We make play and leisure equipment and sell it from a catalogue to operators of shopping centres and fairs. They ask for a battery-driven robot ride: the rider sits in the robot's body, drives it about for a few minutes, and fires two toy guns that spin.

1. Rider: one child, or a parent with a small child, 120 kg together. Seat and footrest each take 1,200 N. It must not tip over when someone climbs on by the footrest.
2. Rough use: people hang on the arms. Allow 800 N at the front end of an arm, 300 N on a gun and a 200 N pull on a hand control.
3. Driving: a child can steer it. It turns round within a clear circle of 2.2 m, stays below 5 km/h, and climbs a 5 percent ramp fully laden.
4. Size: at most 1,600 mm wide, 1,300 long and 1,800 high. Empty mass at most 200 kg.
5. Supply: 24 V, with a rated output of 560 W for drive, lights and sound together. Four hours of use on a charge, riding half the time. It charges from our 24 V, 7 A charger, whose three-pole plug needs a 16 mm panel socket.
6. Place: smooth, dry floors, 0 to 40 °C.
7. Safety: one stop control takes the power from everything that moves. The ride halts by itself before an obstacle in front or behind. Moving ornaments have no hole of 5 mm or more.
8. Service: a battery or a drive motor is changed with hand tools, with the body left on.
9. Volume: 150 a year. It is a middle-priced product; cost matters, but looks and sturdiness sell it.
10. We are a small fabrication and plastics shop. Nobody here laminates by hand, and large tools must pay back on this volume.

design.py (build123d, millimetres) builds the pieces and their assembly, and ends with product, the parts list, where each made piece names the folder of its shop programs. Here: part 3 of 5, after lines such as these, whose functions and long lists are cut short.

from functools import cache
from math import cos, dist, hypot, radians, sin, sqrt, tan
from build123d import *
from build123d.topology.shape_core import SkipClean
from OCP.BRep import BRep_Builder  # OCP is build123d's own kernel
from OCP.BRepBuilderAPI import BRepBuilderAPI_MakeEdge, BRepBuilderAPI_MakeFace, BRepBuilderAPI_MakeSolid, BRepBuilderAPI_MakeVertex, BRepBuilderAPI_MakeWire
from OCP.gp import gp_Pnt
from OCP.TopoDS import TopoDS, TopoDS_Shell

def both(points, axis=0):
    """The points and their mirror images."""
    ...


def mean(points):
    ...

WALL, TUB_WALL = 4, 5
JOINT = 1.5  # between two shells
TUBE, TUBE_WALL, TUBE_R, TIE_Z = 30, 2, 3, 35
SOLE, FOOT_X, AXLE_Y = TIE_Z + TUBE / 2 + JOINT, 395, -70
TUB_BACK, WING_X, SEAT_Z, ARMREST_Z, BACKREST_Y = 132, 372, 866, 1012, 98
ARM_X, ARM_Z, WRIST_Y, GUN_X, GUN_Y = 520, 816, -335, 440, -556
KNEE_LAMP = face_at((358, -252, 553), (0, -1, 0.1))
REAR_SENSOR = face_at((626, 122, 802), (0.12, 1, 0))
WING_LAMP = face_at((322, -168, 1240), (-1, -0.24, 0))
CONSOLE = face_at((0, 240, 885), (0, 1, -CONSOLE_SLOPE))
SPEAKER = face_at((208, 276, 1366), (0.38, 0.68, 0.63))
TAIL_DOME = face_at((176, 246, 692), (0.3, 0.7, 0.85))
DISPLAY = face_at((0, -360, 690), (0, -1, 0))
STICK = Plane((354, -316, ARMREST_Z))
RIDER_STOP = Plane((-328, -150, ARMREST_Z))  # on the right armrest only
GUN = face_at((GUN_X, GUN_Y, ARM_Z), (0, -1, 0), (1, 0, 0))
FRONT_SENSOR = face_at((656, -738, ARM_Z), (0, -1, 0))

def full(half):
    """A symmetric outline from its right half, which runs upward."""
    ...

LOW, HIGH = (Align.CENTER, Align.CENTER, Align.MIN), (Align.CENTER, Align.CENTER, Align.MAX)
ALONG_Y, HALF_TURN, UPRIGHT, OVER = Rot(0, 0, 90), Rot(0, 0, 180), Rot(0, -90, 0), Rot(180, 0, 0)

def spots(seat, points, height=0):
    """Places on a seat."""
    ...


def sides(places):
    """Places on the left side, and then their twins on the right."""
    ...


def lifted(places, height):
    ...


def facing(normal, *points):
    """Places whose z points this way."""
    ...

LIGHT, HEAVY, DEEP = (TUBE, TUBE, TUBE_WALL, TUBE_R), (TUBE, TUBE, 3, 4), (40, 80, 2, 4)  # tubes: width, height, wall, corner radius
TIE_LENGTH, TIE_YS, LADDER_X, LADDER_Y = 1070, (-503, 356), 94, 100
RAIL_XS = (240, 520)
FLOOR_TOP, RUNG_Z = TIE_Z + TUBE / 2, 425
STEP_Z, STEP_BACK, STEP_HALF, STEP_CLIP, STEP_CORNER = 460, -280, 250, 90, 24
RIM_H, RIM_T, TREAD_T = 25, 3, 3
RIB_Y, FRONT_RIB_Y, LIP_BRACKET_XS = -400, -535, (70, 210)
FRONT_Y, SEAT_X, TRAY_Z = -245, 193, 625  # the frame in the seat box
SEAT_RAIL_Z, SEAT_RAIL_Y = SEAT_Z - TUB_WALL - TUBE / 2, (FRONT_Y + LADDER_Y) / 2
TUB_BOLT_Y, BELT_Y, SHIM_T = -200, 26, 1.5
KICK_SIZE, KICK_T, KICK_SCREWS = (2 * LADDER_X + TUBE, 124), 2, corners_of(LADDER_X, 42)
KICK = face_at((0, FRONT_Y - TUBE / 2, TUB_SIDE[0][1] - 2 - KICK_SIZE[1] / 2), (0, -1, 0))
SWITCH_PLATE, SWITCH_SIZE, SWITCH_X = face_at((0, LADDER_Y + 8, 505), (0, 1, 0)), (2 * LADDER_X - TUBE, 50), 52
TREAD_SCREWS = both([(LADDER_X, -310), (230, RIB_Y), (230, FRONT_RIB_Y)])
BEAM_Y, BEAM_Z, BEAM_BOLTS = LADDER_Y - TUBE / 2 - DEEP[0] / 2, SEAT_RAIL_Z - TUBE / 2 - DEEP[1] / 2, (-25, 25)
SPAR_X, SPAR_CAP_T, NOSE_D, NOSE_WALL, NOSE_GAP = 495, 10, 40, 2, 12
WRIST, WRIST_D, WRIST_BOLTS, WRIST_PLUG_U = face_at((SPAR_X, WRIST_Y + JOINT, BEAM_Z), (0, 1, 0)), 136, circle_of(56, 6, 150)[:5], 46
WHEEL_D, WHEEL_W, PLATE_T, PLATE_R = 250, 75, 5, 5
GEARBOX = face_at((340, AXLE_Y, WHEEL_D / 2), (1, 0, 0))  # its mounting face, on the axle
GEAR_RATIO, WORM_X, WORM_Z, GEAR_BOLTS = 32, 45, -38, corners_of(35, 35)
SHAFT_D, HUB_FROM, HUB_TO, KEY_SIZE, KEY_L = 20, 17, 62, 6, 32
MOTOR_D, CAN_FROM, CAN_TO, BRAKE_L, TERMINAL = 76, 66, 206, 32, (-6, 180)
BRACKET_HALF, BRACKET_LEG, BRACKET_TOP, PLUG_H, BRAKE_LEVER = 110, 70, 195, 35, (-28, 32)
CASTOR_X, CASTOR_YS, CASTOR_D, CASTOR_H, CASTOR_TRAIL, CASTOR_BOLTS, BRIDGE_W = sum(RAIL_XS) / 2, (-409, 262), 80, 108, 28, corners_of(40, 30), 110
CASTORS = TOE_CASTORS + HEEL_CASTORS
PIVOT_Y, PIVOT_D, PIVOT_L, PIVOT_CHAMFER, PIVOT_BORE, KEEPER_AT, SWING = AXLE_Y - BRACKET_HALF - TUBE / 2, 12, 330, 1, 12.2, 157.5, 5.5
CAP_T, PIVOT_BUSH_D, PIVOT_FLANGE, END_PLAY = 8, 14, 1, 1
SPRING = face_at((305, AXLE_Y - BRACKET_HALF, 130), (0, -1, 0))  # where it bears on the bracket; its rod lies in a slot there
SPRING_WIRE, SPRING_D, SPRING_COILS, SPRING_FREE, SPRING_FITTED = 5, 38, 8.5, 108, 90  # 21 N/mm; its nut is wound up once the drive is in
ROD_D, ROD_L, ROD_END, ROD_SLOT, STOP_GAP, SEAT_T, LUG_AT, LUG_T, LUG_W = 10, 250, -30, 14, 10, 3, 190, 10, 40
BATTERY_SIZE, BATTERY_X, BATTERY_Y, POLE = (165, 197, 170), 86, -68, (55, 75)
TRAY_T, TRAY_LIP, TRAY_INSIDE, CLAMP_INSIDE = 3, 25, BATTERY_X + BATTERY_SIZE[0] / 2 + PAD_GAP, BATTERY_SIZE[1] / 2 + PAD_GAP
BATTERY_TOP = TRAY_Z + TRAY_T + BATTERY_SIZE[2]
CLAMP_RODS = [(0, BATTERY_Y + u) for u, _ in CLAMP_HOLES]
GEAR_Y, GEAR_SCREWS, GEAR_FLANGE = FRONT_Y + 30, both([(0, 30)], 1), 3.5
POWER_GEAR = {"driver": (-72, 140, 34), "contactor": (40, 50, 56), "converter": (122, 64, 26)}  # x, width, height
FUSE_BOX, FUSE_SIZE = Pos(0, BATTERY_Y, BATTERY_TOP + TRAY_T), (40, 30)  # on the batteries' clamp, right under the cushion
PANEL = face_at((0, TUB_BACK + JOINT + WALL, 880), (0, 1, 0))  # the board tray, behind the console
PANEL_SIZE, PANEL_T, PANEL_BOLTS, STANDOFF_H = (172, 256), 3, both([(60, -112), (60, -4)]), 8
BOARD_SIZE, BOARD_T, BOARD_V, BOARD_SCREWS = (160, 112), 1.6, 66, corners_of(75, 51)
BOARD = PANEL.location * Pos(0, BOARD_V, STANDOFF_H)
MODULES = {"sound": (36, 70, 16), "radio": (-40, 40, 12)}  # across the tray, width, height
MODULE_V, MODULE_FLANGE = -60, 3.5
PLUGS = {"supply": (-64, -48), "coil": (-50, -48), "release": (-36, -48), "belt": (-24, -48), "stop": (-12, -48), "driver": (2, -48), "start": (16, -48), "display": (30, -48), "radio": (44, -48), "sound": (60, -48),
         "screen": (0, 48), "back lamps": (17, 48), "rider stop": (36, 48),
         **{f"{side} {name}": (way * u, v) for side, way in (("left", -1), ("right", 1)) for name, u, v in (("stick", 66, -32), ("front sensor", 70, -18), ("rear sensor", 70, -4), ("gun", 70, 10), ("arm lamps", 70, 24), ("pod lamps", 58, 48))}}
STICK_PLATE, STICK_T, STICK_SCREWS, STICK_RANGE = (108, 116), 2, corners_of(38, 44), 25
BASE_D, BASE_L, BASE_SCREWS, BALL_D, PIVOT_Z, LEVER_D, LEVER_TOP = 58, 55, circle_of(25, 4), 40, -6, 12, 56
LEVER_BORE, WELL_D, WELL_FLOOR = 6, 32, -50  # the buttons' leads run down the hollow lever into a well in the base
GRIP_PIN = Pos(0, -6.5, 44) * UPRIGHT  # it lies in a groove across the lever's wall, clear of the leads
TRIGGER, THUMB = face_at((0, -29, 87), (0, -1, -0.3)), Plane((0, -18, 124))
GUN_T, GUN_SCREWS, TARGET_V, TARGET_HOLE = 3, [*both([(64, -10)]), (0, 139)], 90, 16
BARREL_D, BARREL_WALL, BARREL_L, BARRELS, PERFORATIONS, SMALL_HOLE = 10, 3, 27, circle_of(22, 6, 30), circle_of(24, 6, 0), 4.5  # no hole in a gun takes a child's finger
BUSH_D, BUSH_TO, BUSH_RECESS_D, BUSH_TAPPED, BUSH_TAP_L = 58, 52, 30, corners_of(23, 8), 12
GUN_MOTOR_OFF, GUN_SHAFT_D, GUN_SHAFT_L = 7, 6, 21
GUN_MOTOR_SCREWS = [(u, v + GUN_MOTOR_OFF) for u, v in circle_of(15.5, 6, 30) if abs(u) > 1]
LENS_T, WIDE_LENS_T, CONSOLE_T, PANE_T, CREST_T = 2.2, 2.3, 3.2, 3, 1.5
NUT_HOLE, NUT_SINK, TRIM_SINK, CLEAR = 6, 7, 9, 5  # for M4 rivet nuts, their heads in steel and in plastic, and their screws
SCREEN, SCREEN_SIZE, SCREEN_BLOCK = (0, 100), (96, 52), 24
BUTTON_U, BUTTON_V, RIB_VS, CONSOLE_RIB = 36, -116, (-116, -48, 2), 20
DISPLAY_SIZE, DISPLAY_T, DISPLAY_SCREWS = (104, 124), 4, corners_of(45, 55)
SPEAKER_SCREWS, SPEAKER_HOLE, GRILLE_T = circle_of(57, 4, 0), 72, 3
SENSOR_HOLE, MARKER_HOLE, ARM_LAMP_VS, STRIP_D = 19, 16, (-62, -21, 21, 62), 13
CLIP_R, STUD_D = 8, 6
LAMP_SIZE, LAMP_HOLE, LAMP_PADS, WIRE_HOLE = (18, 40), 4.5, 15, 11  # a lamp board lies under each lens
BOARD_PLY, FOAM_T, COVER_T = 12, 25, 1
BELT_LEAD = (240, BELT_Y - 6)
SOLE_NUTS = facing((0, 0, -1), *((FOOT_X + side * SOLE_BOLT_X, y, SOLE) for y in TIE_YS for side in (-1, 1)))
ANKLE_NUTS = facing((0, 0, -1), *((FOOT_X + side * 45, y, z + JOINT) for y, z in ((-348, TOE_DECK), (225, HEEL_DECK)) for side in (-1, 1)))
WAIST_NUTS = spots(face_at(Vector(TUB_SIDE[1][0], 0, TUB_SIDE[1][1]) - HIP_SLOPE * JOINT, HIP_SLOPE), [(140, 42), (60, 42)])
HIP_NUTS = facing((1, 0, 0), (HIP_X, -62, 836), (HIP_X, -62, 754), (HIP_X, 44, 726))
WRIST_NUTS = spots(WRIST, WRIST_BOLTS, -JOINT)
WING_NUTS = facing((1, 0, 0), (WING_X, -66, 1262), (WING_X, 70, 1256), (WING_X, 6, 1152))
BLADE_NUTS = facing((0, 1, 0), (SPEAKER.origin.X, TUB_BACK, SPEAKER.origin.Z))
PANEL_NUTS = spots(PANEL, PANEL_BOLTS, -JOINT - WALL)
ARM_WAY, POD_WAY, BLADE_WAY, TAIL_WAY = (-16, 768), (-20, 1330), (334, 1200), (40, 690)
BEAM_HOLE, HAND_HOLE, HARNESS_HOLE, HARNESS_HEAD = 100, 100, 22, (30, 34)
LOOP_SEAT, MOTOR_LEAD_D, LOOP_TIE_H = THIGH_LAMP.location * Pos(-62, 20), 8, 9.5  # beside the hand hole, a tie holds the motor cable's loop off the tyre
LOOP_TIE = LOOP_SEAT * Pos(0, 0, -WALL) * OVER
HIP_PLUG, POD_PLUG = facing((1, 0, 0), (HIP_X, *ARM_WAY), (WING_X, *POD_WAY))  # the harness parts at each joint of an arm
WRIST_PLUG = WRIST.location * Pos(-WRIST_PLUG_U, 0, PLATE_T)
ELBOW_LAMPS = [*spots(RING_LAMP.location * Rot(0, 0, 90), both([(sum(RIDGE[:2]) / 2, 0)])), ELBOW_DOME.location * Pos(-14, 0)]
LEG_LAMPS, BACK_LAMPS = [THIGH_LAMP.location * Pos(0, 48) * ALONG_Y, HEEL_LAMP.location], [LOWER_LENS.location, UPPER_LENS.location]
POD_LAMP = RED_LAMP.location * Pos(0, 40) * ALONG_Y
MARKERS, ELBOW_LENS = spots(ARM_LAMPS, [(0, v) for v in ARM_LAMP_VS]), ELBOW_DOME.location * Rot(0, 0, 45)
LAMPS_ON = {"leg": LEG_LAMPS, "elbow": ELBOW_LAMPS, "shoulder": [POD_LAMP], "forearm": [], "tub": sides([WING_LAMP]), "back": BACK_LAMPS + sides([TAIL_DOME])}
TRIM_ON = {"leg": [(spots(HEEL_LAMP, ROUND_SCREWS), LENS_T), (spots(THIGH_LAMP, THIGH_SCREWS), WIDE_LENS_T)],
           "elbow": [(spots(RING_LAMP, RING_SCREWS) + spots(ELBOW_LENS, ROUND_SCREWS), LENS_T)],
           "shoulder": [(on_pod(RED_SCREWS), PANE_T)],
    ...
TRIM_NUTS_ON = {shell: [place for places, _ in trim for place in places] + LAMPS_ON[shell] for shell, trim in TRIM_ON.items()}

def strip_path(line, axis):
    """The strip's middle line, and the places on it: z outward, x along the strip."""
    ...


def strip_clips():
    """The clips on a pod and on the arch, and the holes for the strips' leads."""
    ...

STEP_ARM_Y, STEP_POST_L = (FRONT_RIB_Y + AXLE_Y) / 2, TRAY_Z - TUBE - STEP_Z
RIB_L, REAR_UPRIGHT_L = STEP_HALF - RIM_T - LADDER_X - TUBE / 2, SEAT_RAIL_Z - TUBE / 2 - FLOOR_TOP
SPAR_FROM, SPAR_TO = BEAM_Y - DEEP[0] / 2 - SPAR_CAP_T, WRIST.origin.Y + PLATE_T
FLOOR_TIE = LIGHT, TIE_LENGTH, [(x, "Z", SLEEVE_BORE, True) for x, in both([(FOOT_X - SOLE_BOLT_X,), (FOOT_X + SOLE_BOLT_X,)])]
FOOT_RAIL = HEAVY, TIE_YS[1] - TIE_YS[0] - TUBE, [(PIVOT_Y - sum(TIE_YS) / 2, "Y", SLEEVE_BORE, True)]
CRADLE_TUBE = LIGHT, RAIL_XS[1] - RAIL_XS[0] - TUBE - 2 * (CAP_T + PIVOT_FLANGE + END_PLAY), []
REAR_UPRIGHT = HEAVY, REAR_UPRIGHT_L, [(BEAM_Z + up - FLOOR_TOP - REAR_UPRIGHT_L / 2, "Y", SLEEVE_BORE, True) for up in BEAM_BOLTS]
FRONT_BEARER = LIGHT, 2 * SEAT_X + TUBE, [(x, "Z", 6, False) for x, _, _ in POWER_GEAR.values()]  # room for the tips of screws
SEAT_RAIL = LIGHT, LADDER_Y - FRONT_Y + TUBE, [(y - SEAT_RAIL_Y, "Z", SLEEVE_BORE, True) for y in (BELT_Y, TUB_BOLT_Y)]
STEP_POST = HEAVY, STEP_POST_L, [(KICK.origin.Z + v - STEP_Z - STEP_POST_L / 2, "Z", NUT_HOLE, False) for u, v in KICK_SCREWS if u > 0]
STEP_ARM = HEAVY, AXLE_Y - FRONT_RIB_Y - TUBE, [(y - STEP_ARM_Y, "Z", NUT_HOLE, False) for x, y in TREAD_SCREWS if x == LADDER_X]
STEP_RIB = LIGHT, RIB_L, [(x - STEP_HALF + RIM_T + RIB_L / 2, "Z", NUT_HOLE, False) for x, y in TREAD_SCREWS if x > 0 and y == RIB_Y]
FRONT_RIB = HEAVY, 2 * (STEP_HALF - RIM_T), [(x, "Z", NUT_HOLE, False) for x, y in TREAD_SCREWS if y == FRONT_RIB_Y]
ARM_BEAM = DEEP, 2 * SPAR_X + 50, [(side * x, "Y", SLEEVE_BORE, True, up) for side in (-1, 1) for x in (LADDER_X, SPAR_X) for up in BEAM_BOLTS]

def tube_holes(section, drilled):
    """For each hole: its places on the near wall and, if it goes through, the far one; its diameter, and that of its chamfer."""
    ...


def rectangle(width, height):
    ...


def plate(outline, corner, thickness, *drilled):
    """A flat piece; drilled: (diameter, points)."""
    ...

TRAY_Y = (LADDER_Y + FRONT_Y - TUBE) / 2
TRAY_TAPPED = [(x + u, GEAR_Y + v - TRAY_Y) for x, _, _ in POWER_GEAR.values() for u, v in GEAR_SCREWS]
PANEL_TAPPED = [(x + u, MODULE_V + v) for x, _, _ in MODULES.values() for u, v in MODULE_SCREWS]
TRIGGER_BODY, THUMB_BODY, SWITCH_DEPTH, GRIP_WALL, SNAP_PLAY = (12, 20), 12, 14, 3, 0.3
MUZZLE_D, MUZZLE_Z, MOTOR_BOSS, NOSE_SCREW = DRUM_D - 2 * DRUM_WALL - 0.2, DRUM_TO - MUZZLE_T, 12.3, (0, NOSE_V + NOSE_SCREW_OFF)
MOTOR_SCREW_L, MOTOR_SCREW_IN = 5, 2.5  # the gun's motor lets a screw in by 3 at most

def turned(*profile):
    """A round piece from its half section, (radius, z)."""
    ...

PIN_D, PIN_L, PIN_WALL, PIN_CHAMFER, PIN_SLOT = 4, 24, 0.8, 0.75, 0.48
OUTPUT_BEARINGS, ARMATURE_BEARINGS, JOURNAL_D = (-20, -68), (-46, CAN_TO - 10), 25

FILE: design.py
def make_armature():
    """Worm, laminations and commutator on one shaft."""
    low, high = ARMATURE_BEARINGS
    return turned((0, low + 1), (5, low + 1), (5, low + 8), (8, low + 8), (8, 40), (6, 40), (6, 78), (22, 80), (25, 92), (25, 160), (22, 170), (12, 172), (12, 190), (6, 190), (6, high), (5, high), (5, CAN_TO + 18), (0, CAN_TO + 18))


def make_motor_can():
    """With its magnets, end shield and terminal box."""
    r, seat = MOTOR_D / 2, ARMATURE_BEARINGS[1]
    blank = turned((13, CAN_FROM), (r, CAN_FROM), (r, CAN_TO), (7, CAN_TO), (7, seat + 8), (13, seat + 8), (13, seat - 3), (r - 3, seat - 3), (r - 3, 164), (25.6, 164), (25.6, 88), (r - 3, 88), (r - 3, CAN_FROM + 6), (13, CAN_FROM + 6))
    with BuildPart() as can:
        add(blank)
        with Locations((TERMINAL[0] - WORM_X, 0, TERMINAL[1])):
            Box(30, 30, 36, align=HIGH)
    return can.part


def make_motor_plug():
    """For motor and brake. Its cable has a loop in the leg, so that it is plugged in under the foot before the drive goes up."""
    return turned((0, 0), (11, 0), (11, 14), (9, 16), (7, PLUG_H), (0, PLUG_H))


def make_brake():
    """Springs close it. A Bowden cable from the release knob pulls its lever, and frees it for pushing."""
    blank = turned((5.2, CAN_TO), (MOTOR_D / 2, CAN_TO), (MOTOR_D / 2, CAN_TO + BRAKE_L), (0, CAN_TO + BRAKE_L), (0, CAN_TO + 20), (5.2, CAN_TO + 20))
    with BuildPart() as brake:
        add(blank)
        with BuildSketch(Plane.XY.offset(CAN_TO + BRAKE_L)):
            SlotCenterPoint(mean([(0, 0), BRAKE_LEVER]), BRAKE_LEVER, 10)
        extrude(amount=8)
    return brake.part


WHEEL_FROM = FOOT_X - WHEEL_W / 2 - GEARBOX.origin.X


def make_wheel_centre():
    a, b = WHEEL_FROM + 4, WHEEL_FROM + WHEEL_W - 4
    blank = turned((SHAFT_D / 2, HUB_FROM), (24, HUB_FROM), (26, 44), (74, 46), (76, a), (82, a), (82, b), (76, b), (74, 54), (26, 56), (24, HUB_TO), (SHAFT_D / 2, HUB_TO))
    with BuildPart() as centre:
        add(blank)
        with Locations((0, SHAFT_D / 2 + 2.8, 0)):
            Box(KEY_SIZE, KEY_SIZE, 200, align=(Align.CENTER, Align.MAX, Align.CENTER), mode=Mode.SUBTRACT)
        with PolarLocations(50, 5):
            Hole(13)
    return centre.part


def make_tyre():
    with BuildPart() as tyre:
        with Locations((0, 0, WHEEL_FROM)):
            Cylinder(WHEEL_D / 2, WHEEL_W, align=LOW)
        chamfer(tyre.edges().filter_by(GeomType.CIRCLE), 12, 8)
        Hole(82)
    return tyre.part


CASTOR_W, CASTOR_PT, CASTOR_HUB, CASTOR_PIN, CASTOR_T, CASTOR_RACE, CASTOR_RH = 32, 3, 44, 10, 2.5, 64, 10
CASTOR_AXLE = Pos(-CASTOR_TRAIL, 0, CASTOR_D / 2 - CASTOR_H) * Rot(90, 0, 0)


def make_castor_plate():
    floor = CASTOR_PT + CASTOR_RH + CASTOR_T
    with BuildPart() as top:
        Box(100, 85, CASTOR_PT, align=HIGH)
        fillet(top.edges().filter_by(Axis.Z), 2.5 * CASTOR_PT)
        with Locations(*CASTOR_BOLTS):
            Hole(4.5)
        with Locations((0, 0, -CASTOR_PT)):  # upper ball race
            Cone(0.36 * CASTOR_RACE, 0.46 * CASTOR_RACE, 0.45 * CASTOR_RH, rotation=(180, 0, 0), align=LOW)
        Cylinder(CASTOR_PIN / 2 + 1, floor + 0.2, align=HIGH)  # king pin, riveted under the fork
        with Locations((0, 0, -floor - 0.2)):
            Cone(0.8 * CASTOR_PIN + 1, 0.6 * CASTOR_PIN, 0.3 * CASTOR_PIN, rotation=(180, 0, 0), align=LOW)
        Cylinder(0.8 * CASTOR_PIN, CASTOR_PT, mode=Mode.SUBTRACT)
    return top.part


def make_castor_fork():
    top, axle = -CASTOR_PT - CASTOR_RH, CASTOR_AXLE.position.Z
    with BuildPart() as fork:
        with BuildSketch(Plane.YZ):  # bent sheet: a crown and two legs
            with Locations((0, top - CASTOR_H)):
                RectangleRounded(CASTOR_HUB + 2 * CASTOR_T, 2 * CASTOR_H, 2.5 * CASTOR_T)
                RectangleRounded(CASTOR_HUB, 2 * CASTOR_H - 2 * CASTOR_T, 1.5 * CASTOR_T, mode=Mode.SUBTRACT)
        extrude(amount=2 * CASTOR_D, both=True)
        with BuildSketch(Plane.XZ):
            with Locations((-CASTOR_TRAIL, axle)):
                Circle(1.3 * CASTOR_PIN)
            with Locations((0, top - CASTOR_RH / 2)):
                Rectangle(CASTOR_RACE, CASTOR_RH)
            make_hull()
        extrude(amount=CASTOR_D, both=True, mode=Mode.INTERSECT)
        with Locations((0, 0, top)):  # lower ball race
            Cone(CASTOR_RACE / 2, 0.46 * CASTOR_RACE, 0.5 * CASTOR_RH, align=LOW)
            Cylinder(CASTOR_PIN / 2 + 1.1, 3 * CASTOR_RH, mode=Mode.SUBTRACT)
        with Locations(CASTOR_AXLE):
            Cylinder(CASTOR_PIN / 2, CASTOR_HUB + 2 * CASTOR_T + 1.6 * CASTOR_PIN)
        for side in (-1, 1):  # bolt head and nut
            with BuildSketch(Plane((-CASTOR_TRAIL, side * (CASTOR_HUB / 2 + CASTOR_T), axle), (1, 0, 0), (0, side, 0))):
                RegularPolygon(0.8 * CASTOR_PIN, 6, major_radius=False)
            extrude(amount=0.65 * CASTOR_PIN)
    return fork.part


def make_castor_wheel():
    with BuildPart() as wheel:
        with Locations(CASTOR_AXLE):
            Cylinder(CASTOR_D / 2, CASTOR_W)
        fillet(wheel.edges().filter_by(GeomType.CIRCLE), 0.16 * CASTOR_W)
        with Locations(*(CASTOR_AXLE * Pos(0, 0, side * CASTOR_W / 2) for side in (-1, 1))):
            Cylinder(0.38 * CASTOR_D, 0.06 * CASTOR_W, mode=Mode.SUBTRACT)  # the rim lies in from the tread
            Cylinder(0.33 * CASTOR_D, 0.6 * CASTOR_W, mode=Mode.SUBTRACT)
        with Locations(CASTOR_AXLE):
            Cylinder(0.9 * CASTOR_PIN + 2, CASTOR_HUB - 0.4)
            Cylinder(CASTOR_PIN / 2 + 0.1, 2 * CASTOR_HUB, mode=Mode.SUBTRACT)
    return wheel.part


# ---------------------------------------------------------------- bought: electrics
def make_battery():
    with BuildPart() as battery:
        Box(*BATTERY_SIZE, align=LOW)
        chamfer(battery.edges(), 3)
        with Locations(*((POLE[0], v, BATTERY_SIZE[2]) for v in (-POLE[1], POLE[1]))):
            Cylinder(8, 8, align=LOW)
        with Locations((15, 0, BATTERY_SIZE[2])):  # its carrying handle, folded down
            Box(24, 150, 6, align=LOW)
            Box(24, 120, 3, align=LOW, mode=Mode.SUBTRACT)
    return battery.part


def cased(width, height, screws, flange):  # a unit with a flange for two M3 screws
    reach = screws[0][1]
    with BuildPart() as unit:
        Box(width, 2 * reach + 12, flange, align=LOW)
        Box(width, 2 * reach - 12, height, align=LOW)
        with Locations(*screws):
            Hole(1.7)
    return unit.part


GUN_GEARS, GUN_CAN_L = 22, 30.8


def make_gun_motor():
    with BuildPart() as motor:
        with Locations((0, -GUN_MOTOR_OFF, 0)):
            Cylinder(18.5, 3, align=HIGH)  # front plate
            Cylinder(18.2, GUN_GEARS, align=HIGH)
            with Locations((0, 0, 1 - GUN_GEARS)):
                Cylinder(18.5, 1, align=HIGH)
            Cylinder(17.25, GUN_GEARS + GUN_CAN_L, align=HIGH)
            with PolarLocations(15.5, 6, 30):
                Cylinder(1.5, 6, mode=Mode.SUBTRACT)  # M3
        fillet(motor.edges().filter_by(GeomType.CIRCLE).group_by(Axis.Z)[0], 2)
        Cylinder(6, 6, align=LOW)
        Cylinder(GUN_SHAFT_D / 2 + 0.03, 12, mode=Mode.SUBTRACT)
        with Locations((0, -GUN_MOTOR_OFF, -GUN_GEARS - GUN_CAN_L)):
            Cylinder(5, 2.5, align=HIGH)  # rear bearing
            with Locations((-11, 0), (11, 0)):
                Box(0.5, 3, 6, align=HIGH)  # terminals
    return motor.part


def make_gun_shaft():
    with BuildPart() as shaft:
        with Locations((0, 0, GUN_SHAFT_L)):
            Cylinder(GUN_SHAFT_D / 2, GUN_SHAFT_L + 5.9, align=HIGH)
        chamfer(shaft.edges().group_by(Axis.Z)[-1], 0.5)
        with Locations((0, GUN_SHAFT_D - 0.5, GUN_SHAFT_L)):
            Box(GUN_SHAFT_D, GUN_SHAFT_D, 12, align=HIGH, mode=Mode.SUBTRACT)  # the flat
    return shaft.part


def make_stick_base():  # holds the centring spring, the stops, the potentiometer and a switch that closes off centre
    with BuildPart() as base:
        Cylinder(BASE_D / 2, BASE_L, align=HIGH)
        with Locations((0, 0, PIVOT_Z)):
            Sphere(BALL_D / 2 + 0.1, mode=Mode.SUBTRACT)
        Cylinder(WELL_D / 2, -WELL_FLOOR, align=HIGH, mode=Mode.SUBTRACT)
        with Locations(*BASE_SCREWS):
            Cylinder(1.5, 7, align=HIGH, mode=Mode.SUBTRACT)  # M3
    return base.part


def make_stick_lever():
    with BuildPart() as lever:
        with Locations((0, 0, PIVOT_Z)):
            Sphere(BALL_D / 2)
        Cylinder(LEVER_D / 2, LEVER_TOP, align=LOW)
        Hole(LEVER_BORE / 2)
        with Locations(GRIP_PIN):
            Cylinder(PIN_D / 2, 2 * LEVER_D, mode=Mode.SUBTRACT)
    return lever.part


def barbs(opening, panel):
    """Two barbs that spring out behind a panel."""
    with BuildPart() as part:
        with BuildSketch(Plane.XZ):
            Polygon(*full([(opening / 2 - 1, -panel - 7), (opening / 2 + 0.5, -panel - 0.3)]), align=None)
        extrude(amount=1.5, both=True)
    return part.part


def make_trigger():
    catch = barbs(TRIGGER_BODY[0], GRIP_WALL)
    with BuildPart() as trigger:
        Box(TRIGGER_BODY[0] + 4, TRIGGER_BODY[1] + 6, 11, align=LOW)
        fillet(trigger.faces().sort_by(Axis.Z)[-1].edges(), 3)
        Box(*(side - SNAP_PLAY for side in TRIGGER_BODY), SWITCH_DEPTH, align=HIGH)
        add(catch)
    return trigger.part


def push_in(head_d, head_h, edge, body_d, body_l, panel=0):
    """A round lamp, sensor, button, plug or stud; it snaps into a panel of this thickness, or takes a nut."""
    catch = [barbs(body_d, panel)] if panel else []
    with BuildPart() as part:
        Cylinder(head_d / 2, head_h, align=LOW)
        fillet(part.edges().sort_by(Axis.Z)[-1], edge)
        Cylinder((body_d - SNAP_PLAY * len(catch)) / 2, body_l, align=HIGH)
        for barb in catch:
            add(barb)
    return part.part


def make_brake_release():  # it latches out, with its red stem in sight; drawn pushed in
    return turned((0, -45), (11, -45), (11, 0), (15, 0), (15, 4), (6, 6), (6, 20), (17, 22), (18, 28), (14, 33), (0, 34))


def make_key_switch():
    blank = push_in(30, 9, 2, 22, 45)
    with BuildPart() as switch:
        add(blank)
        Box(2, 22, 42, align=LOW)
    return switch.part


def make_charge_socket():
    return turned((0, -10), (8, -10), (8, -TRAY_T - 2.5), (9.5, -TRAY_T - 2.5), (9.5, -TRAY_T), (8, -TRAY_T), (8, 8.5), (6.6, 8.5), (6.6, 0), (0, 0))


def make_speaker():
    return turned((0, -34), (25, -34), (25, -20), (SPEAKER_HOLE / 2 - 0.5, -2), (SPEAKER_HOLE / 2 - 0.5, 0), (50, 0), (50, 4), (36, 4), (30, 7), (0, 9))


def make_speaker_grille():
    blank = turned((50, 0), (64, 0), (64, GRILLE_T), (52, GRILLE_T), (50, 9), (30, 12), (30, 7.2), (36, 4), (50, 4))
    with BuildPart() as grille:
        add(blank)
        with BuildSketch(Plane.XY.offset(3.5)):
            RegularPolygon(34, 8, rotation=22.5)
            with PolarLocations(0, 4):
                SlotArc(CenterArc((0, 0), 42, 18, 54), 7)
        extrude(amount=12, mode=Mode.SUBTRACT)
        with Locations(*SPEAKER_SCREWS):
            Hole(CLEAR / 2)
    return grille.part


DIGITS = (0, 28), (56, 22)


def make_display():
    blank = plate(rectangle(*DISPLAY_SIZE), 6, DISPLAY_T, (CLEAR, DISPLAY_SCREWS))
    with BuildPart() as display:
        add(blank)
        Box(78, 100, 7, align=LOW)
        with Locations((*DIGITS[0], 7)):
            Box(*DIGITS[1], 3, align=HIGH, mode=Mode.SUBTRACT)
        with Locations((0, -22, 7)):
            with GridLocations(44, 13, 2, 4):
                Cylinder(3, 1)  # indicators
    return display.part


def make_screen():
    bezel, body = plate(rectangle(SCREEN_SIZE[0] + 8, SCREEN_SIZE[1] + 8), 3, 2), plate(rectangle(*(side - SNAP_PLAY for side in SCREEN_SIZE)), 4, 12)
    catch = barbs(SCREEN_SIZE[0], CONSOLE_T)
    with BuildPart() as screen:
        add([bezel, Pos(0, 0, -12) * body, catch])
    return screen.part


def light_strip(line, axis):
    """A round silicone strip on a line and its mirror image."""
    path = strip_path(line, axis)[0]
    with BuildPart() as strip:
        with BuildSketch(Plane(path @ 0, z_dir=path % 0)):
            Circle(STRIP_D / 2)
        sweep(path=Wire([path.trim(k / len(line), (k + 1) / len(line)) for k in range(len(line))]))
    return strip.part


def make_strip_clip():
    catch = barbs(STUD_D, WALL + 1.3)
    with BuildPart() as clip:
        with Locations((0, 0, 6)):
            Cylinder((STUD_D - SNAP_PLAY) / 2, 16, align=HIGH)
        add(catch)
        with Locations(Pos(0, 0, CLIP_R) * UPRIGHT):
            Cylinder(CLIP_R - 0.4, 8)
            Cylinder(STRIP_D / 2 - 0.3, 8, mode=Mode.SUBTRACT)
        with Locations((0, 0, CLIP_R + 4)):
            Box(10, 20, 10, align=LOW, mode=Mode.SUBTRACT)
    return clip.part


BELT_Z, BELT_W, BELT_X = SEAT_Z + BOARD_PLY + FOAM_T + COVER_T, 38, SEAT_X + 19


def make_belt_anchor():
    with BuildPart() as anchor:
        with Locations((2, 0)):
            Box(34, 32, 3, align=LOW)
        with Locations((BELT_X - SEAT_X + 1.5, 0)):
            Box(3, 32, BELT_Z - SEAT_Z + BELT_W, align=LOW)
        Hole(5.5)
    return anchor.part


def make_belt_strap():
    x = BELT_X - 1
    with BuildPart() as strap:
        with BuildLine() as path:
            FilletPolyline(*full([(x, BELT_Y + 14), (x, 0), (120, -60)])[::-1], radius=50)
        with BuildSketch(Plane((-x, BELT_Y + 14, 0), (1, 0, 0), (0, -1, 0))):
            with Locations((0, BELT_W / 2)):
                Rectangle(2, BELT_W)
        sweep(path=path.wire())
        with Locations((-40, -60, 0)):
            Box(76, 18, BELT_W + 8, align=LOW)  # buckle, with its switch
    return strap.part


# ---------------------------------------------------------------- where the copies go
def on(hosts, places):
    """(shell, place) for places on the left side and their twins."""
    left, right = hosts if isinstance(hosts, tuple) else (hosts, hosts)
    return list(zip([left] * len(places) + [right] * len(places), sides(places)))


def pair(x, y, z):
    return [Pos(x, y, z), Pos(-x, y, z)]


def turned_pair(x, y, z):
    return [Pos(x, y, z), Pos(-x, y, z) * HALF_TURN]


def in_tubes(*tubes, through=True):
    """(tube, place) at the mouths of their holes; a tube: (name, sizes, places)."""
    return [(f"{name}-{k}", place * mouths[0]) for name, (section, _, drilled), places in tubes for k, place in enumerate(places, 1) for mouths, _, _ in tube_holes(section, drilled) if len(mouths) == 1 + through]


FLOOR_TIES, BEAM_PLACE = [Pos(0, y, TIE_Z) for y in TIE_YS], Pos(0, BEAM_Y, BEAM_Z)
SEAT_RAILS, STEP_ARMS = [[place * ALONG_Y for place in pair(*at)] for at in ((SEAT_X, SEAT_RAIL_Y, SEAT_RAIL_Z), (LADDER_X, STEP_ARM_Y, STEP_Z - TUBE / 2))]
FOOT_RAILS = [place * ALONG_Y for x in RAIL_XS for place in pair(x, sum(TIE_YS) / 2, TIE_Z)]
REAR_UPRIGHTS = [place * UPRIGHT for place in pair(LADDER_X, LADDER_Y, FLOOR_TOP + REAR_UPRIGHT_L / 2)]

SLEEVES = {"Large sleeve": in_tubes(("Floor tie", FLOOR_TIE, FLOOR_TIES), ("Rear upright", REAR_UPRIGHT, REAR_UPRIGHTS)), "Tall sleeve": in_tubes(("Seat rail", SEAT_RAIL, SEAT_RAILS)),
           "Pivot sleeve": in_tubes(("Foot rail", FOOT_RAIL, FOOT_RAILS)), "Beam sleeve": in_tubes(("Arm beam", ARM_BEAM, [BEAM_PLACE]))}
FRONT_BEARER_PLACE, FRONT_RIB_PLACE = Pos(0, FRONT_Y, TRAY_Z - TUBE / 2), Pos(0, FRONT_RIB_Y, STEP_Z - TUBE / 2)
OPEN_ENDED = ("Floor tie", FLOOR_TIE, FLOOR_TIES), ("Seat rail", SEAT_RAIL, SEAT_RAILS), ("Front bearer", FRONT_BEARER, [FRONT_BEARER_PLACE])
TUBE_PLUGS = [(f"{name}-{k}", place * Rot(0, turn, 0) * Pos(0, 0, length / 2)) for name, (_, length, _), places in OPEN_ENDED for k, place in enumerate(places, 1) for turn in (90, -90)]
BEAM_PLUGS = sides(facing((1, 0, 0), (ARM_BEAM[1] / 2, BEAM_Y, BEAM_Z)))
FEET, TUB, BACK = ("Foot-1", "Foot-2"), "Seat tub-1", "Back shell-1"
LEGS, ELBOWS, SHOULDERS, FOREARMS = [(f"Left {name}-1", f"Right {name}-1") for name in ("leg", "elbow", "shoulder", "forearm")]
RIVET_NUTS = on(FEET, SOLE_NUTS) + on(LEGS, ANKLE_NUTS + WAIST_NUTS + HIP_NUTS) + on(FOREARMS, WRIST_NUTS) + on(TUB, WING_NUTS + BLADE_NUTS) + [(TUB, nut) for nut in PANEL_NUTS]
SHELL_BOLTS = (on(FEET, lifted(ANKLE_NUTS, JOINT + WALL)) + on(FOREARMS, lifted(WRIST_NUTS, JOINT + PLATE_T)) + on(SHOULDERS, lifted(WING_NUTS, JOINT + WALL)) + on(BACK, lifted(BLADE_NUTS, JOINT + WALL))
               + [("tray", bolt) for bolt in spots(PANEL, PANEL_BOLTS, PANEL_T)])
FLOAT_BOLTS = on(TUB, lifted(WAIST_NUTS, JOINT + TUB_WALL)) + on(ELBOWS, lifted(HIP_NUTS, JOINT + WALL))
SOLE_WASHERS = sides(lifted(SOLE_NUTS, JOINT + TUBE))
HARNESS_PLUGS = on(LEGS, [HIP_PLUG]) + on(TUB, [POD_PLUG]) + on(("Wrist plate-1", "Wrist plate-2"), [WRIST_PLUG])
GEARBOXES, STICKS, GUNS = sides([GEARBOX]), sides([STICK]), sides([GUN])
HANDED, MIDDLE = {"leg": LEGS, "elbow": ELBOWS, "shoulder": SHOULDERS, "forearm": FOREARMS}, {"tub": TUB, "back": BACK}
on_shell = lambda shell, places: on(HANDED[shell], places) if shell in HANDED else [(MIDDLE[shell], place) for place in places]
LAMPS = [place for shell, lamps in LAMPS_ON.items() for _, place in on_shell(shell, lamps)]
TRIM_NUTS = [nut for shell, places in TRIM_NUTS_ON.items() for nut in on_shell(shell, places)]
TRIM_SCREWS = [place for shell, trim in TRIM_ON.items() for places, thickness in trim for _, place in on_shell(shell, lifted(places, thickness))]
STEP_RIBS = turned_pair(STEP_HALF - RIM_T - RIB_L / 2, RIB_Y, STEP_Z - TUBE / 2)
STEP_POSTS = [place * ALONG_Y * UPRIGHT for place in pair(LADDER_X, FRONT_Y, STEP_Z + STEP_POST_L / 2)]
STEP_NUTS = in_tubes(("Step arm", STEP_ARM, STEP_ARMS), ("Step rib", STEP_RIB, STEP_RIBS), ("Front rib", FRONT_RIB, [FRONT_RIB_PLACE]), ("Step post", STEP_POST, STEP_POSTS), through=False)
STEP_SCREWS = spots(Plane.XY, TREAD_SCREWS, STEP_Z + TREAD_T) + spots(KICK, KICK_SCREWS, KICK_T)
UNIT_SCREWS = [("front" if screw.position.Y < GEAR_Y else "rear", screw) for screw in spots(Pos(0, TRAY_Y, TRAY_Z), TRAY_TAPPED, TRAY_T + GEAR_FLANGE)]
UNIT_SCREWS += [("tray", screw) for screw in spots(PANEL, PANEL_TAPPED, PANEL_T + MODULE_FLANGE)] + [("fuse", screw) for screw in spots(FUSE_BOX, GEAR_SCREWS, GEAR_FLANGE)]
GEAR_BOLT_PLACES = [(k, bolt) for k, gearbox in enumerate(GEARBOXES) for bolt in spots(gearbox, GEAR_BOLTS, PLATE_T)]
CASTOR_BOLT_PLACES = [bolt for castor in CASTORS for bolt in spots(castor, CASTOR_BOLTS, PLATE_T)]
CASTOR_PARTS = [{part: f"{kind} {part}-{k}" for part in ("plate", "fork", "wheel")} for kind in ("Toe castor", "Heel castor") for k in (1, 2)]
TUB_BOLTS, BELT_BOLTS = [facing((0, 0, 1), *both([(SEAT_X, y, z)])) for y, z in ((TUB_BOLT_Y, SEAT_Z + SHIM_T), (BELT_Y, SEAT_Z + 3))]
M8_NUTS = [(1 if v > 0 else -1, castor * Pos(u, v, -CASTOR_PT) * OVER) for castor in CASTORS for u, v in CASTOR_BOLTS] + on(("left", "right"), facing((0, 0, -1), (SEAT_X, TUB_BOLT_Y, SEAT_RAIL_Z - TUBE / 2)))
CLAMP_NUTS = [(side, Pos(x, y, z) * turn) for side, z, turn in (("top", BATTERY_TOP + TRAY_T, Rot(0, 0, 0)), ("under", TRAY_Z, OVER)) for x, y in CLAMP_RODS]
BATTERY_PADS = on("Battery tray-1", facing((-1, 0, 0), (TRAY_INSIDE, BATTERY_Y, TRAY_Z + TRAY_LIP - 8)))
BATTERY_PADS += [("Battery clamp-1", *facing((0, -way, 0), (0, BATTERY_Y + way * CLAMP_INSIDE, BATTERY_TOP - 10))) for way in (1, -1)]
BEAM_BOLT_PLACES, BEAM_NUTS, SPAR_BOLTS = [on((0, 1), facing((0, way, 0), *((x, y, BEAM_Z + up) for up in BEAM_BOLTS)))
                                           for way, x, y in ((1, LADDER_X, LADDER_Y + TUBE / 2), (-1, LADDER_X, BEAM_Y - DEEP[0] / 2), (1, SPAR_X, BEAM_Y + DEEP[0] / 2))]
SPAR_CAPS, NOSES = sides(facing((0, 1, 0), (SPAR_X, SPAR_FROM, BEAM_Z))), sides(facing((0, -1, 0), (SPAR_X, WRIST.origin.Y, ARM_Z)))
PIVOTS, SPRINGS = sides(facing((1, 0, 0), (CASTOR_X, PIVOT_Y, TIE_Z))), sides([SPRING])
PIVOT_CAPS = [(k, pivot * turn * Pos(0, 0, CRADLE_TUBE[1] / 2)) for k, pivot in enumerate(PIVOTS) for turn in (Pos(), OVER)]
PIVOT_BUSHES = [(k, cap * Pos(0, 0, CAP_T)) for k, cap in PIVOT_CAPS]
LUG_NUTS = [spring * place for spring in SPRINGS for place in (Pos(0, 0, LUG_AT) * OVER, Pos(0, 0, LUG_AT + LUG_T))]
ROD_NUTS = [spring * place for spring in SPRINGS for place in (Pos(0, 0, SPRING_FITTED + SEAT_T), Pos(0, 0, -PLATE_T - STOP_GAP) * OVER)]  # one sets the spring, one stops the drive's fall
TIE_UP_Z = 545
BUTTONS = spots(CONSOLE, [(-BUTTON_U, BUTTON_V), (BUTTON_U, BUTTON_V)], CONSOLE_RIB + CONSOLE_T)
SCREEN_PLACE = CONSOLE.location * Pos(*SCREEN, SCREEN_BLOCK + CONSOLE_T)
KEY_SWITCH, RELEASE, CHARGE_SOCKET = spots(SWITCH_PLATE, [(-SWITCH_X, 0), (0, 0), (SWITCH_X, 0)], TRAY_T)
RIDER_BUTTON = RIDER_STOP.location * Pos(0, 0, STICK_T)
SWITCH_NUTS = [place * OVER for place in lifted(BUTTONS, -CONSOLE_T) + lifted([KEY_SWITCH, RELEASE], -TRAY_T) + lifted([RIDER_BUTTON], -STICK_T)]
SENSORS, TARGETS = sides([FRONT_SENSOR.location * Rot(0, 0, 60), REAR_SENSOR]), sides(spots(GUN, [(0, TARGET_V)], GUN_T))
MOTOR_SCREWS = [(k, screw) for k, gun in enumerate(GUNS) for screw in spots(gun, GUN_MOTOR_SCREWS, MOTOR_SCREW_L - MOTOR_SCREW_IN)]
BUSH_SCREWS = [(k, screw * OVER) for k, gun in enumerate(GUNS) for screw in spots(gun, BUSH_TAPPED)]
BARREL_PLACES = [(k, barrel) for k, gun in enumerate(GUNS) for barrel in spots(gun, BARRELS, MUZZLE_Z)]
NOSE_SCREWS = sides(spots(GUN, [NOSE_SCREW], MOTOR_SCREW_L - MOTOR_SCREW_IN))
BASE_SCREW_PLACES = [(k, screw) for k, stick in enumerate(STICKS) for screw in spots(stick, BASE_SCREWS, STICK_T)]
GRIP_PINS = [stick * GRIP_PIN * Pos(0, 0, PIN_L / 2) for stick in STICKS]
STRIP_ON = dict(zip((*SHOULDERS, BACK), ("Pod strip-1", "Pod strip-2", "Arch strip-1")))


def clip_places():
    return on(SHOULDERS, strip_clips()[0]) + [(BACK, clip) for clip in strip_clips()[1]]


# ---------------------------------------------------------------- cables
def cable(d, colour, *corners, body="frame", then=("frame",)):
    """A cable from corner to corner, its bends rounded. then: the body beyond a joint, and the corners on it."""
    points, bodies = [Vector(c) for c in (*corners, *then[1:])], [body] * len(corners) + [then[0]] * len(then[1:])
    legs = [b - a for a, b in zip(points, points[1:])]
    ways, through = [leg.normalized() for leg in legs], [(points[0], legs[0].normalized())]
    for k in range(1, len(legs)):
        turn = tan(radians(ways[k - 1].get_angle(ways[k])) / 2)
        reach = min(max(6 * d * turn, 2 * d), legs[k - 1].length * (0.95 if k == 1 else 0.49), legs[k].length * (0.95 if k == len(legs) - 1 else 0.49))
        through += [(points[k] - ways[k - 1] * reach, ways[k - 1]), (points[k] + ways[k] * reach, ways[k])]
    through.append((points[-1], ways[-1]))
    return {"d": d, "finish": f"{colour} plastic", "through": [[bodies[(k + 1) // 2], [round(v, 2) for v in point], [round(v, 4) for v in way]] for k, (point, way) in enumerate(through)]}


def lead(place, start=0, reach=30, at=(0, 0)):
    """Two corners of a lead that leaves the back of a part."""
    place = place.location if isinstance(place, Plane) else place
    return [tuple((place * Pos(*at, -depth)).position) for depth in (start, start + reach)]


def pads(lamp, which, reach=28):
    return lead(lamp, 0, reach, (2 * which, LAMP_PADS))


def plug(name, rise=26):
    return lead(BOARD * Pos(*PLUGS[name], BOARD_T) * OVER, 0, rise)


def to_seat_box(name, lane, side=1):
    """From a plug of the control board, down the back and through into the seat box; each cable has its lane."""
    a, b = 7 * (lane % 4 - 1.5), 7 * (lane // 4 - 1)
    (start, (x, y, z)), low = plug(name, 26 + b), TAIL_WAY[1] - b
    return [start, (x, y, z), (side * (TAIL_WAY[0] + a), y, low), (side * (TAIL_WAY[0] + a), 58 - a, low), (side * 204, 58 - a, low)]


def terminal(unit, u, v, rise=34):
    x, _, height = POWER_GEAR[unit]
    return [(x + u, GEAR_Y + v, TRAY_Z + TRAY_T + height + up) for up in (0, rise)]


def pole(side, end):
    return [(side * (BATTERY_X + POLE[0]), BATTERY_Y + end * POLE[1], BATTERY_TOP + up) for up in (8, 36)]


def side_cables():
    """The cables of the left side: (diameter, colour, corners)."""
    (y, z), (thigh, heel), (high, low, dome) = ARM_WAY, LEG_LAMPS, ELBOW_LAMPS
    back = lambda plug, a=0, b=0, reach=24: lead(plug, 16, reach, (a, b))
    head = lambda plug, a=0, b=0, reach=22: lead(plug * OVER, HARNESS_HEAD[1], reach, (a, -b))
    to_hip = lambda name, lane, a, b: [*to_seat_box(f"left {name}", lane), *back(HIP_PLUG, a, b, 158)[::-1]]
    under_spar = lambda a, b: [*head(HIP_PLUG, a, b, 22 + b), (456 + b, y - 16 + a, 728 + b), (SPAR_X + 40, y - 16 + a, 728 + b)]
    markers = [(lead(marker, 16, 22, (0, 2.5)), lead(marker, 16, 22, (0, -2.5))) for marker in MARKERS[::-1]]
    strip = lead(strip_clips()[2], -2, 48)
    lamps = [to_hip("arm lamps", 0, 3, 3), [*under_spar(3, 3), (570, 60, 760), *pads(dome, -1)[::-1]], [*pads(dome, 1), (600, 50, 750), *pads(low, -1)[::-1]], [*pads(low, 1), *pads(high, -1, 36)[::-1]],
             [*pads(high, 1, 36), (596, -70, 800), *head(WRIST_PLUG, 0, 4, 60)[::-1]], [*back(WRIST_PLUG, 0, 4, 36), (590, -392, 880), *markers[0][0][::-1]], *([*a[1], *b[0][::-1]] for a, b in zip(markers, markers[1:])),
             [*markers[-1][1], *lead(TARGETS[0], 14, 34)[::-1]],
             [*to_seat_box("left arm lamps", 1), (226, y + 12, z - 8), (356, y + 12, z - 8), (370, -120, 640), *lead(KNEE_LAMP, 16, 30, (2.5, 0))[::-1]], [*lead(KNEE_LAMP, 16, 30, (-2.5, 0)), *pads(thigh, -1)[::-1]],
             [*pads(thigh, 1), (420, 100, 410), *pads(heel, -1)[::-1]],
             [*plug("left pod lamps", 30), (BLADE_WAY[0], 178, BLADE_WAY[1]), (BLADE_WAY[0], 40, BLADE_WAY[1]), *pads(WING_LAMP, -1, 31)[::-1]],
             [*pads(WING_LAMP, 1, 31), (332, -70, 1290), *back(POD_PLUG)[::-1]], [*head(POD_PLUG, reach=40), *pads(POD_LAMP, -1)[::-1]], [*pads(POD_LAMP, 1), *strip[::-1]]]
    return [*((4, "white", path) for path in lamps),
            (4, "grey", to_hip("rear sensor", 2, -3, 3)), (4, "grey", [*under_spar(-3, 3), (590, 20, 760), *lead(REAR_SENSOR, 16, 34)[::-1]]),
            (4, "grey", to_hip("front sensor", 3, 3, -3)), (4, "grey", [*under_spar(3, -3), *head(WRIST_PLUG, -3, -3, 100)[::-1]]),
            (4, "grey", [*back(WRIST_PLUG, -3, -3, 40), (610, -500, ARM_Z), *lead(FRONT_SENSOR, 16, 110)[::-1]]),
            (4, "black", to_hip("gun", 4, -3, -3)), (4, "black", [*under_spar(-3, -3), *head(WRIST_PLUG, 3, -3, 100)[::-1]]),
            (4, "black", [*back(WRIST_PLUG, 3, -3, 36), (SPAR_X, -396, 770), (456, -412, 776), *lead(GUN, 58.8, 44, (11, GUN_MOTOR_OFF))[::-1]]),
            (5, "grey", [*to_seat_box("left stick", 5), (280, -100, 816), (324, -150, 910), *lead(STICK, BASE_L, 30)[::-1]])]


def all_cables():
    flip = lambda path: [(-x, y, z) for x, y, z in path]
    module = lambda name, u, rise=24: lead(PANEL.location * Pos(MODULES[name][0] + u, MODULE_V, PANEL_T + MODULES[name][2]) * OVER, 0, rise)
    beside = lambda side, z: [(side * 196, -190, z)]
    tied = lambda side, lane: [(side * LADDER_X + 4 * lane, LADDER_Y - TUBE / 2 - 2, TIE_UP_Z + up) for up in (33, -29)]
    under = lambda side, lane, back: [(side * 190, 4 * lane, 700), (side * 186, 4 * lane, TIE_UP_Z + 33), *tied(side, lane), *lead(*back, 50)[::-1]]
    above = lambda unit, u: [(*terminal(unit, u, 14)[0][:2], BATTERY_TOP + 36), terminal(unit, u, 14)[0]]
    fuse = lambda side, v, to: [tuple((FUSE_BOX * Pos(side * u, v, 16)).position) for u in (FUSE_SIZE[0] / 2, to)]
    through_tie = [tuple(place.position) for place in spots(LOOP_TIE, [(0, -70), (0, 70)], LOOP_TIE_H)]
    cables = [cable(d, colour, *turn(path)) for d, colour, path in side_cables() for turn in (list, flip)]
    cables += [cable(6, "red", *pole(1, -1), *fuse(1, -2, 70)[::-1]), cable(6, "red", *pole(1, 1), *pole(-1, 1)[::-1]), cable(6, "black", *pole(-1, -1), *above("driver", 28)),
               cable(6, "red", *fuse(1, -15, 52), *above("contactor", 12)), cable(6, "red", *terminal("contactor", -12, -14, 30), *terminal("driver", 50, -14, 52)[::-1]),
               cable(4, "grey", *terminal("contactor", -16, 0, 22), *terminal("driver", 62, 0, 44)[::-1]),
               cable(3, "red", *fuse(1, 14, 190), *under(1, -1, (KEY_SWITCH * Pos(4, 0), 45))), cable(3, "red", *terminal("converter", -10, 14, 50), (190, -190, 716), *under(1, 1, (KEY_SWITCH * Pos(-4, 0), 45))),
               cable(3, "black", *terminal("converter", -20, 0, 76), *terminal("driver", 40, 14, 68)[::-1]),
               cable(3, "red", *fuse(-1, 14, 190), *under(-1, -1, (CHARGE_SOCKET * Pos(3, 2), 10))), cable(3, "black", *terminal("driver", 16, 14, 44), (-190, -190, 716), *under(-1, 1, (CHARGE_SOCKET * Pos(-3, 2), 10))),
               cable(2, "blue", *terminal("driver", -56, 14, 44), (-190, -190, 712), *under(-1, 0, (CHARGE_SOCKET * Pos(0, -3), 10))),
               cable(4, "grey", *to_seat_box("release", 7, -1), (-186, 30, 668), (-186, 30, TIE_UP_Z + 20), *lead(RELEASE, 45, 36, (0, 6))[::-1]),
               cable(5, "black", *to_seat_box("supply", 6), *beside(1, 700), *terminal("converter", 16, 14, 46)[::-1]),
               cable(5, "grey", *to_seat_box("driver", 7), *beside(1, 744), *terminal("driver", 0, 14, 82)[::-1]),
               cable(4, "grey", *to_seat_box("coil", 8), *beside(1, 730), *terminal("contactor", 0, 14, 46)[::-1]),
               cable(4, "grey", *to_seat_box("belt", 9), (*BELT_LEAD, 770), (*BELT_LEAD, 890), (BELT_X + 3, BELT_LEAD[1], 890)),
               cable(4, "grey", *to_seat_box("display", 6, -1), *beside(-1, 760), (0, -215, 760), *lead(DISPLAY, 0, 70)[::-1]),
               cable(4, "grey", *to_seat_box("rider stop", 8, -1), (-280, -90, 816), (-324, -140, 910), *lead(RIDER_BUTTON, 30, 30)[::-1]),
               cable(4, "grey", *plug("stop"), *lead(BUTTONS[0], 30, 20)[::-1]), cable(4, "grey", *plug("start"), *lead(BUTTONS[1], 30, 20)[::-1]),
               cable(4, "grey", *plug("screen", 50), *lead(SCREEN_PLACE, 12, 40)[::-1]), cable(4, "grey", *plug("radio"), *module("radio", 0)[::-1]), cable(4, "grey", *plug("sound"), *module("sound", 0)[::-1]),
               cable(4, "white", *plug("back lamps", 40), *pads(BACK_LAMPS[0], -1)[::-1]), cable(4, "white", *pads(BACK_LAMPS[0], 1), (0, 280, 1310), *pads(BACK_LAMPS[1], -1)[::-1]),
               cable(4, "white", *pads(BACK_LAMPS[1], 1), (170, 170, 1440), *lead(strip_clips()[3], -2, 58)[::-1]),
               cable(4, "white", *plug("back lamps", 22), (110, 168, 720), *pads(TAIL_DOME, -1)[::-1]), cable(4, "white", *pads(TAIL_DOME, 1), (110, 215, 650), *flip([(110, 215, 650), *pads(TAIL_DOME, -1)[::-1]]))]
    for side, turn, gearbox, stick, name in zip((1, -1), (list, flip), GEARBOXES, STICKS, ("left", "right")):
        at, on_stick = lambda *point: tuple((gearbox * Pos(point)).position), lambda *points: [tuple((stick * Pos(p)).position) for p in points]
        (box, top), (y, z), lever = TERMINAL, ARM_WAY, lambda up: at(WORM_X + BRAKE_LEVER[0], CAN_TO + BRAKE_L + 8 + up, WORM_Z - BRAKE_LEVER[1])
        loop = [(200, -190, 730), (222, y - 13, z - 6), (340, y - 13, z - 6), (340, -140, 670), (340, -150, 530), (410, -70, 530), (410, -70, 660), *through_tie]
        cables += [cable(MOTOR_LEAD_D, "black", *terminal("driver", -32 + 14 * side, 0, 70), *turn(loop), then=(f"{name} swing", at(box, top + 120, WORM_Z), at(box, top + PLUG_H, WORM_Z))),
                   cable(4, "black", at(WORM_X - MOTOR_D / 2 + 1, CAN_TO + 20, WORM_Z + 6), at(box - 12, CAN_TO + 20, WORM_Z + 12), at(box - 12, top, WORM_Z + 12), body=f"{name} swing"),
                   cable(5, "black", *lead(RELEASE, 45, 52, (-4 * side, -3)), *turn([(185, 14, TIE_UP_Z), (185, 14, 700), (226, y, z - 15), (318, y, z - 15), (330, 40, 620), (290, 20, 540)]), then=(f"{name} swing", lever(70), lever(0))),
                   cable(4, "black", *module("sound", -20 * side, 30), *turn([(120, 190, 1120), *lead(SPEAKER, 34, 24)[::-1]]))]
        for colour, u in (("red", 1), ("black", -1)):
            for v, start in ((-1, lead(TRIGGER, SWITCH_DEPTH, 6.5, (0.7 * u, 0))), (1, lead(THUMB, SWITCH_DEPTH, at=(2 * u, 3))[:1])):
                bight = [(x * u, v, z) for x, z in ((1, WELL_FLOOR + 5), (11, WELL_FLOOR + 5), (11, WELL_FLOOR + 17), (WELL_D / 2, WELL_FLOOR + 17))]
                cables.append(cable(1.2, colour, *on_stick(*start, (u, v, LEVER_TOP + 2), (u, v, -BALL_D / 2)), body=f"{name} stick", then=("frame", *on_stick(*bight))))
    return cables


# ---------------------------------------------------------------- order of assembly
def copies(name, count):
    return [f"{name}-{k + 1}" for k in range(count)]


def bring(what, way, travel):
    return [{"put": what if isinstance(what, list) else [what], "from": [round(v, 4) for v in way], "travel": travel}]


def steer(what, *moves):
    return [{"put": what, "path": [[round(v, 2) for v in move] for move in moves]}]


def tagged(name, places, only):
    return [copy for copy, (tag, _) in zip(copies(name, len(places)), places) if tag == only]


def fit(name, places, travel, only=None, way=1):
    """Steps that bring copies in along their own axes; of tagged places, those with one tag."""
    steps = {}
    for copy, place in zip(copies(name, len(places)), places):
        tag, place = place if isinstance(place, tuple) else (None, place)
        if tag == only:
            steps.setdefault(tuple(round(way * v, 4) for v in Plane(place).z_dir), []).append(copy)
    return [step for axis, what in steps.items() for step in bring(what, axis, travel)]


def group(name, first, *steps):
    return [{"group": name, "steps": [{"put": [first]}, *(step for some in steps for step in some)]}]


def with_nuts(shell):
    return group(shell[:-2].lower(), shell, fit("Rivet nut", RIVET_NUTS, 25, shell), fit("Trim nut", TRIM_NUTS, 12, shell), fit("Harness plug", HARNESS_PLUGS, 22, shell))
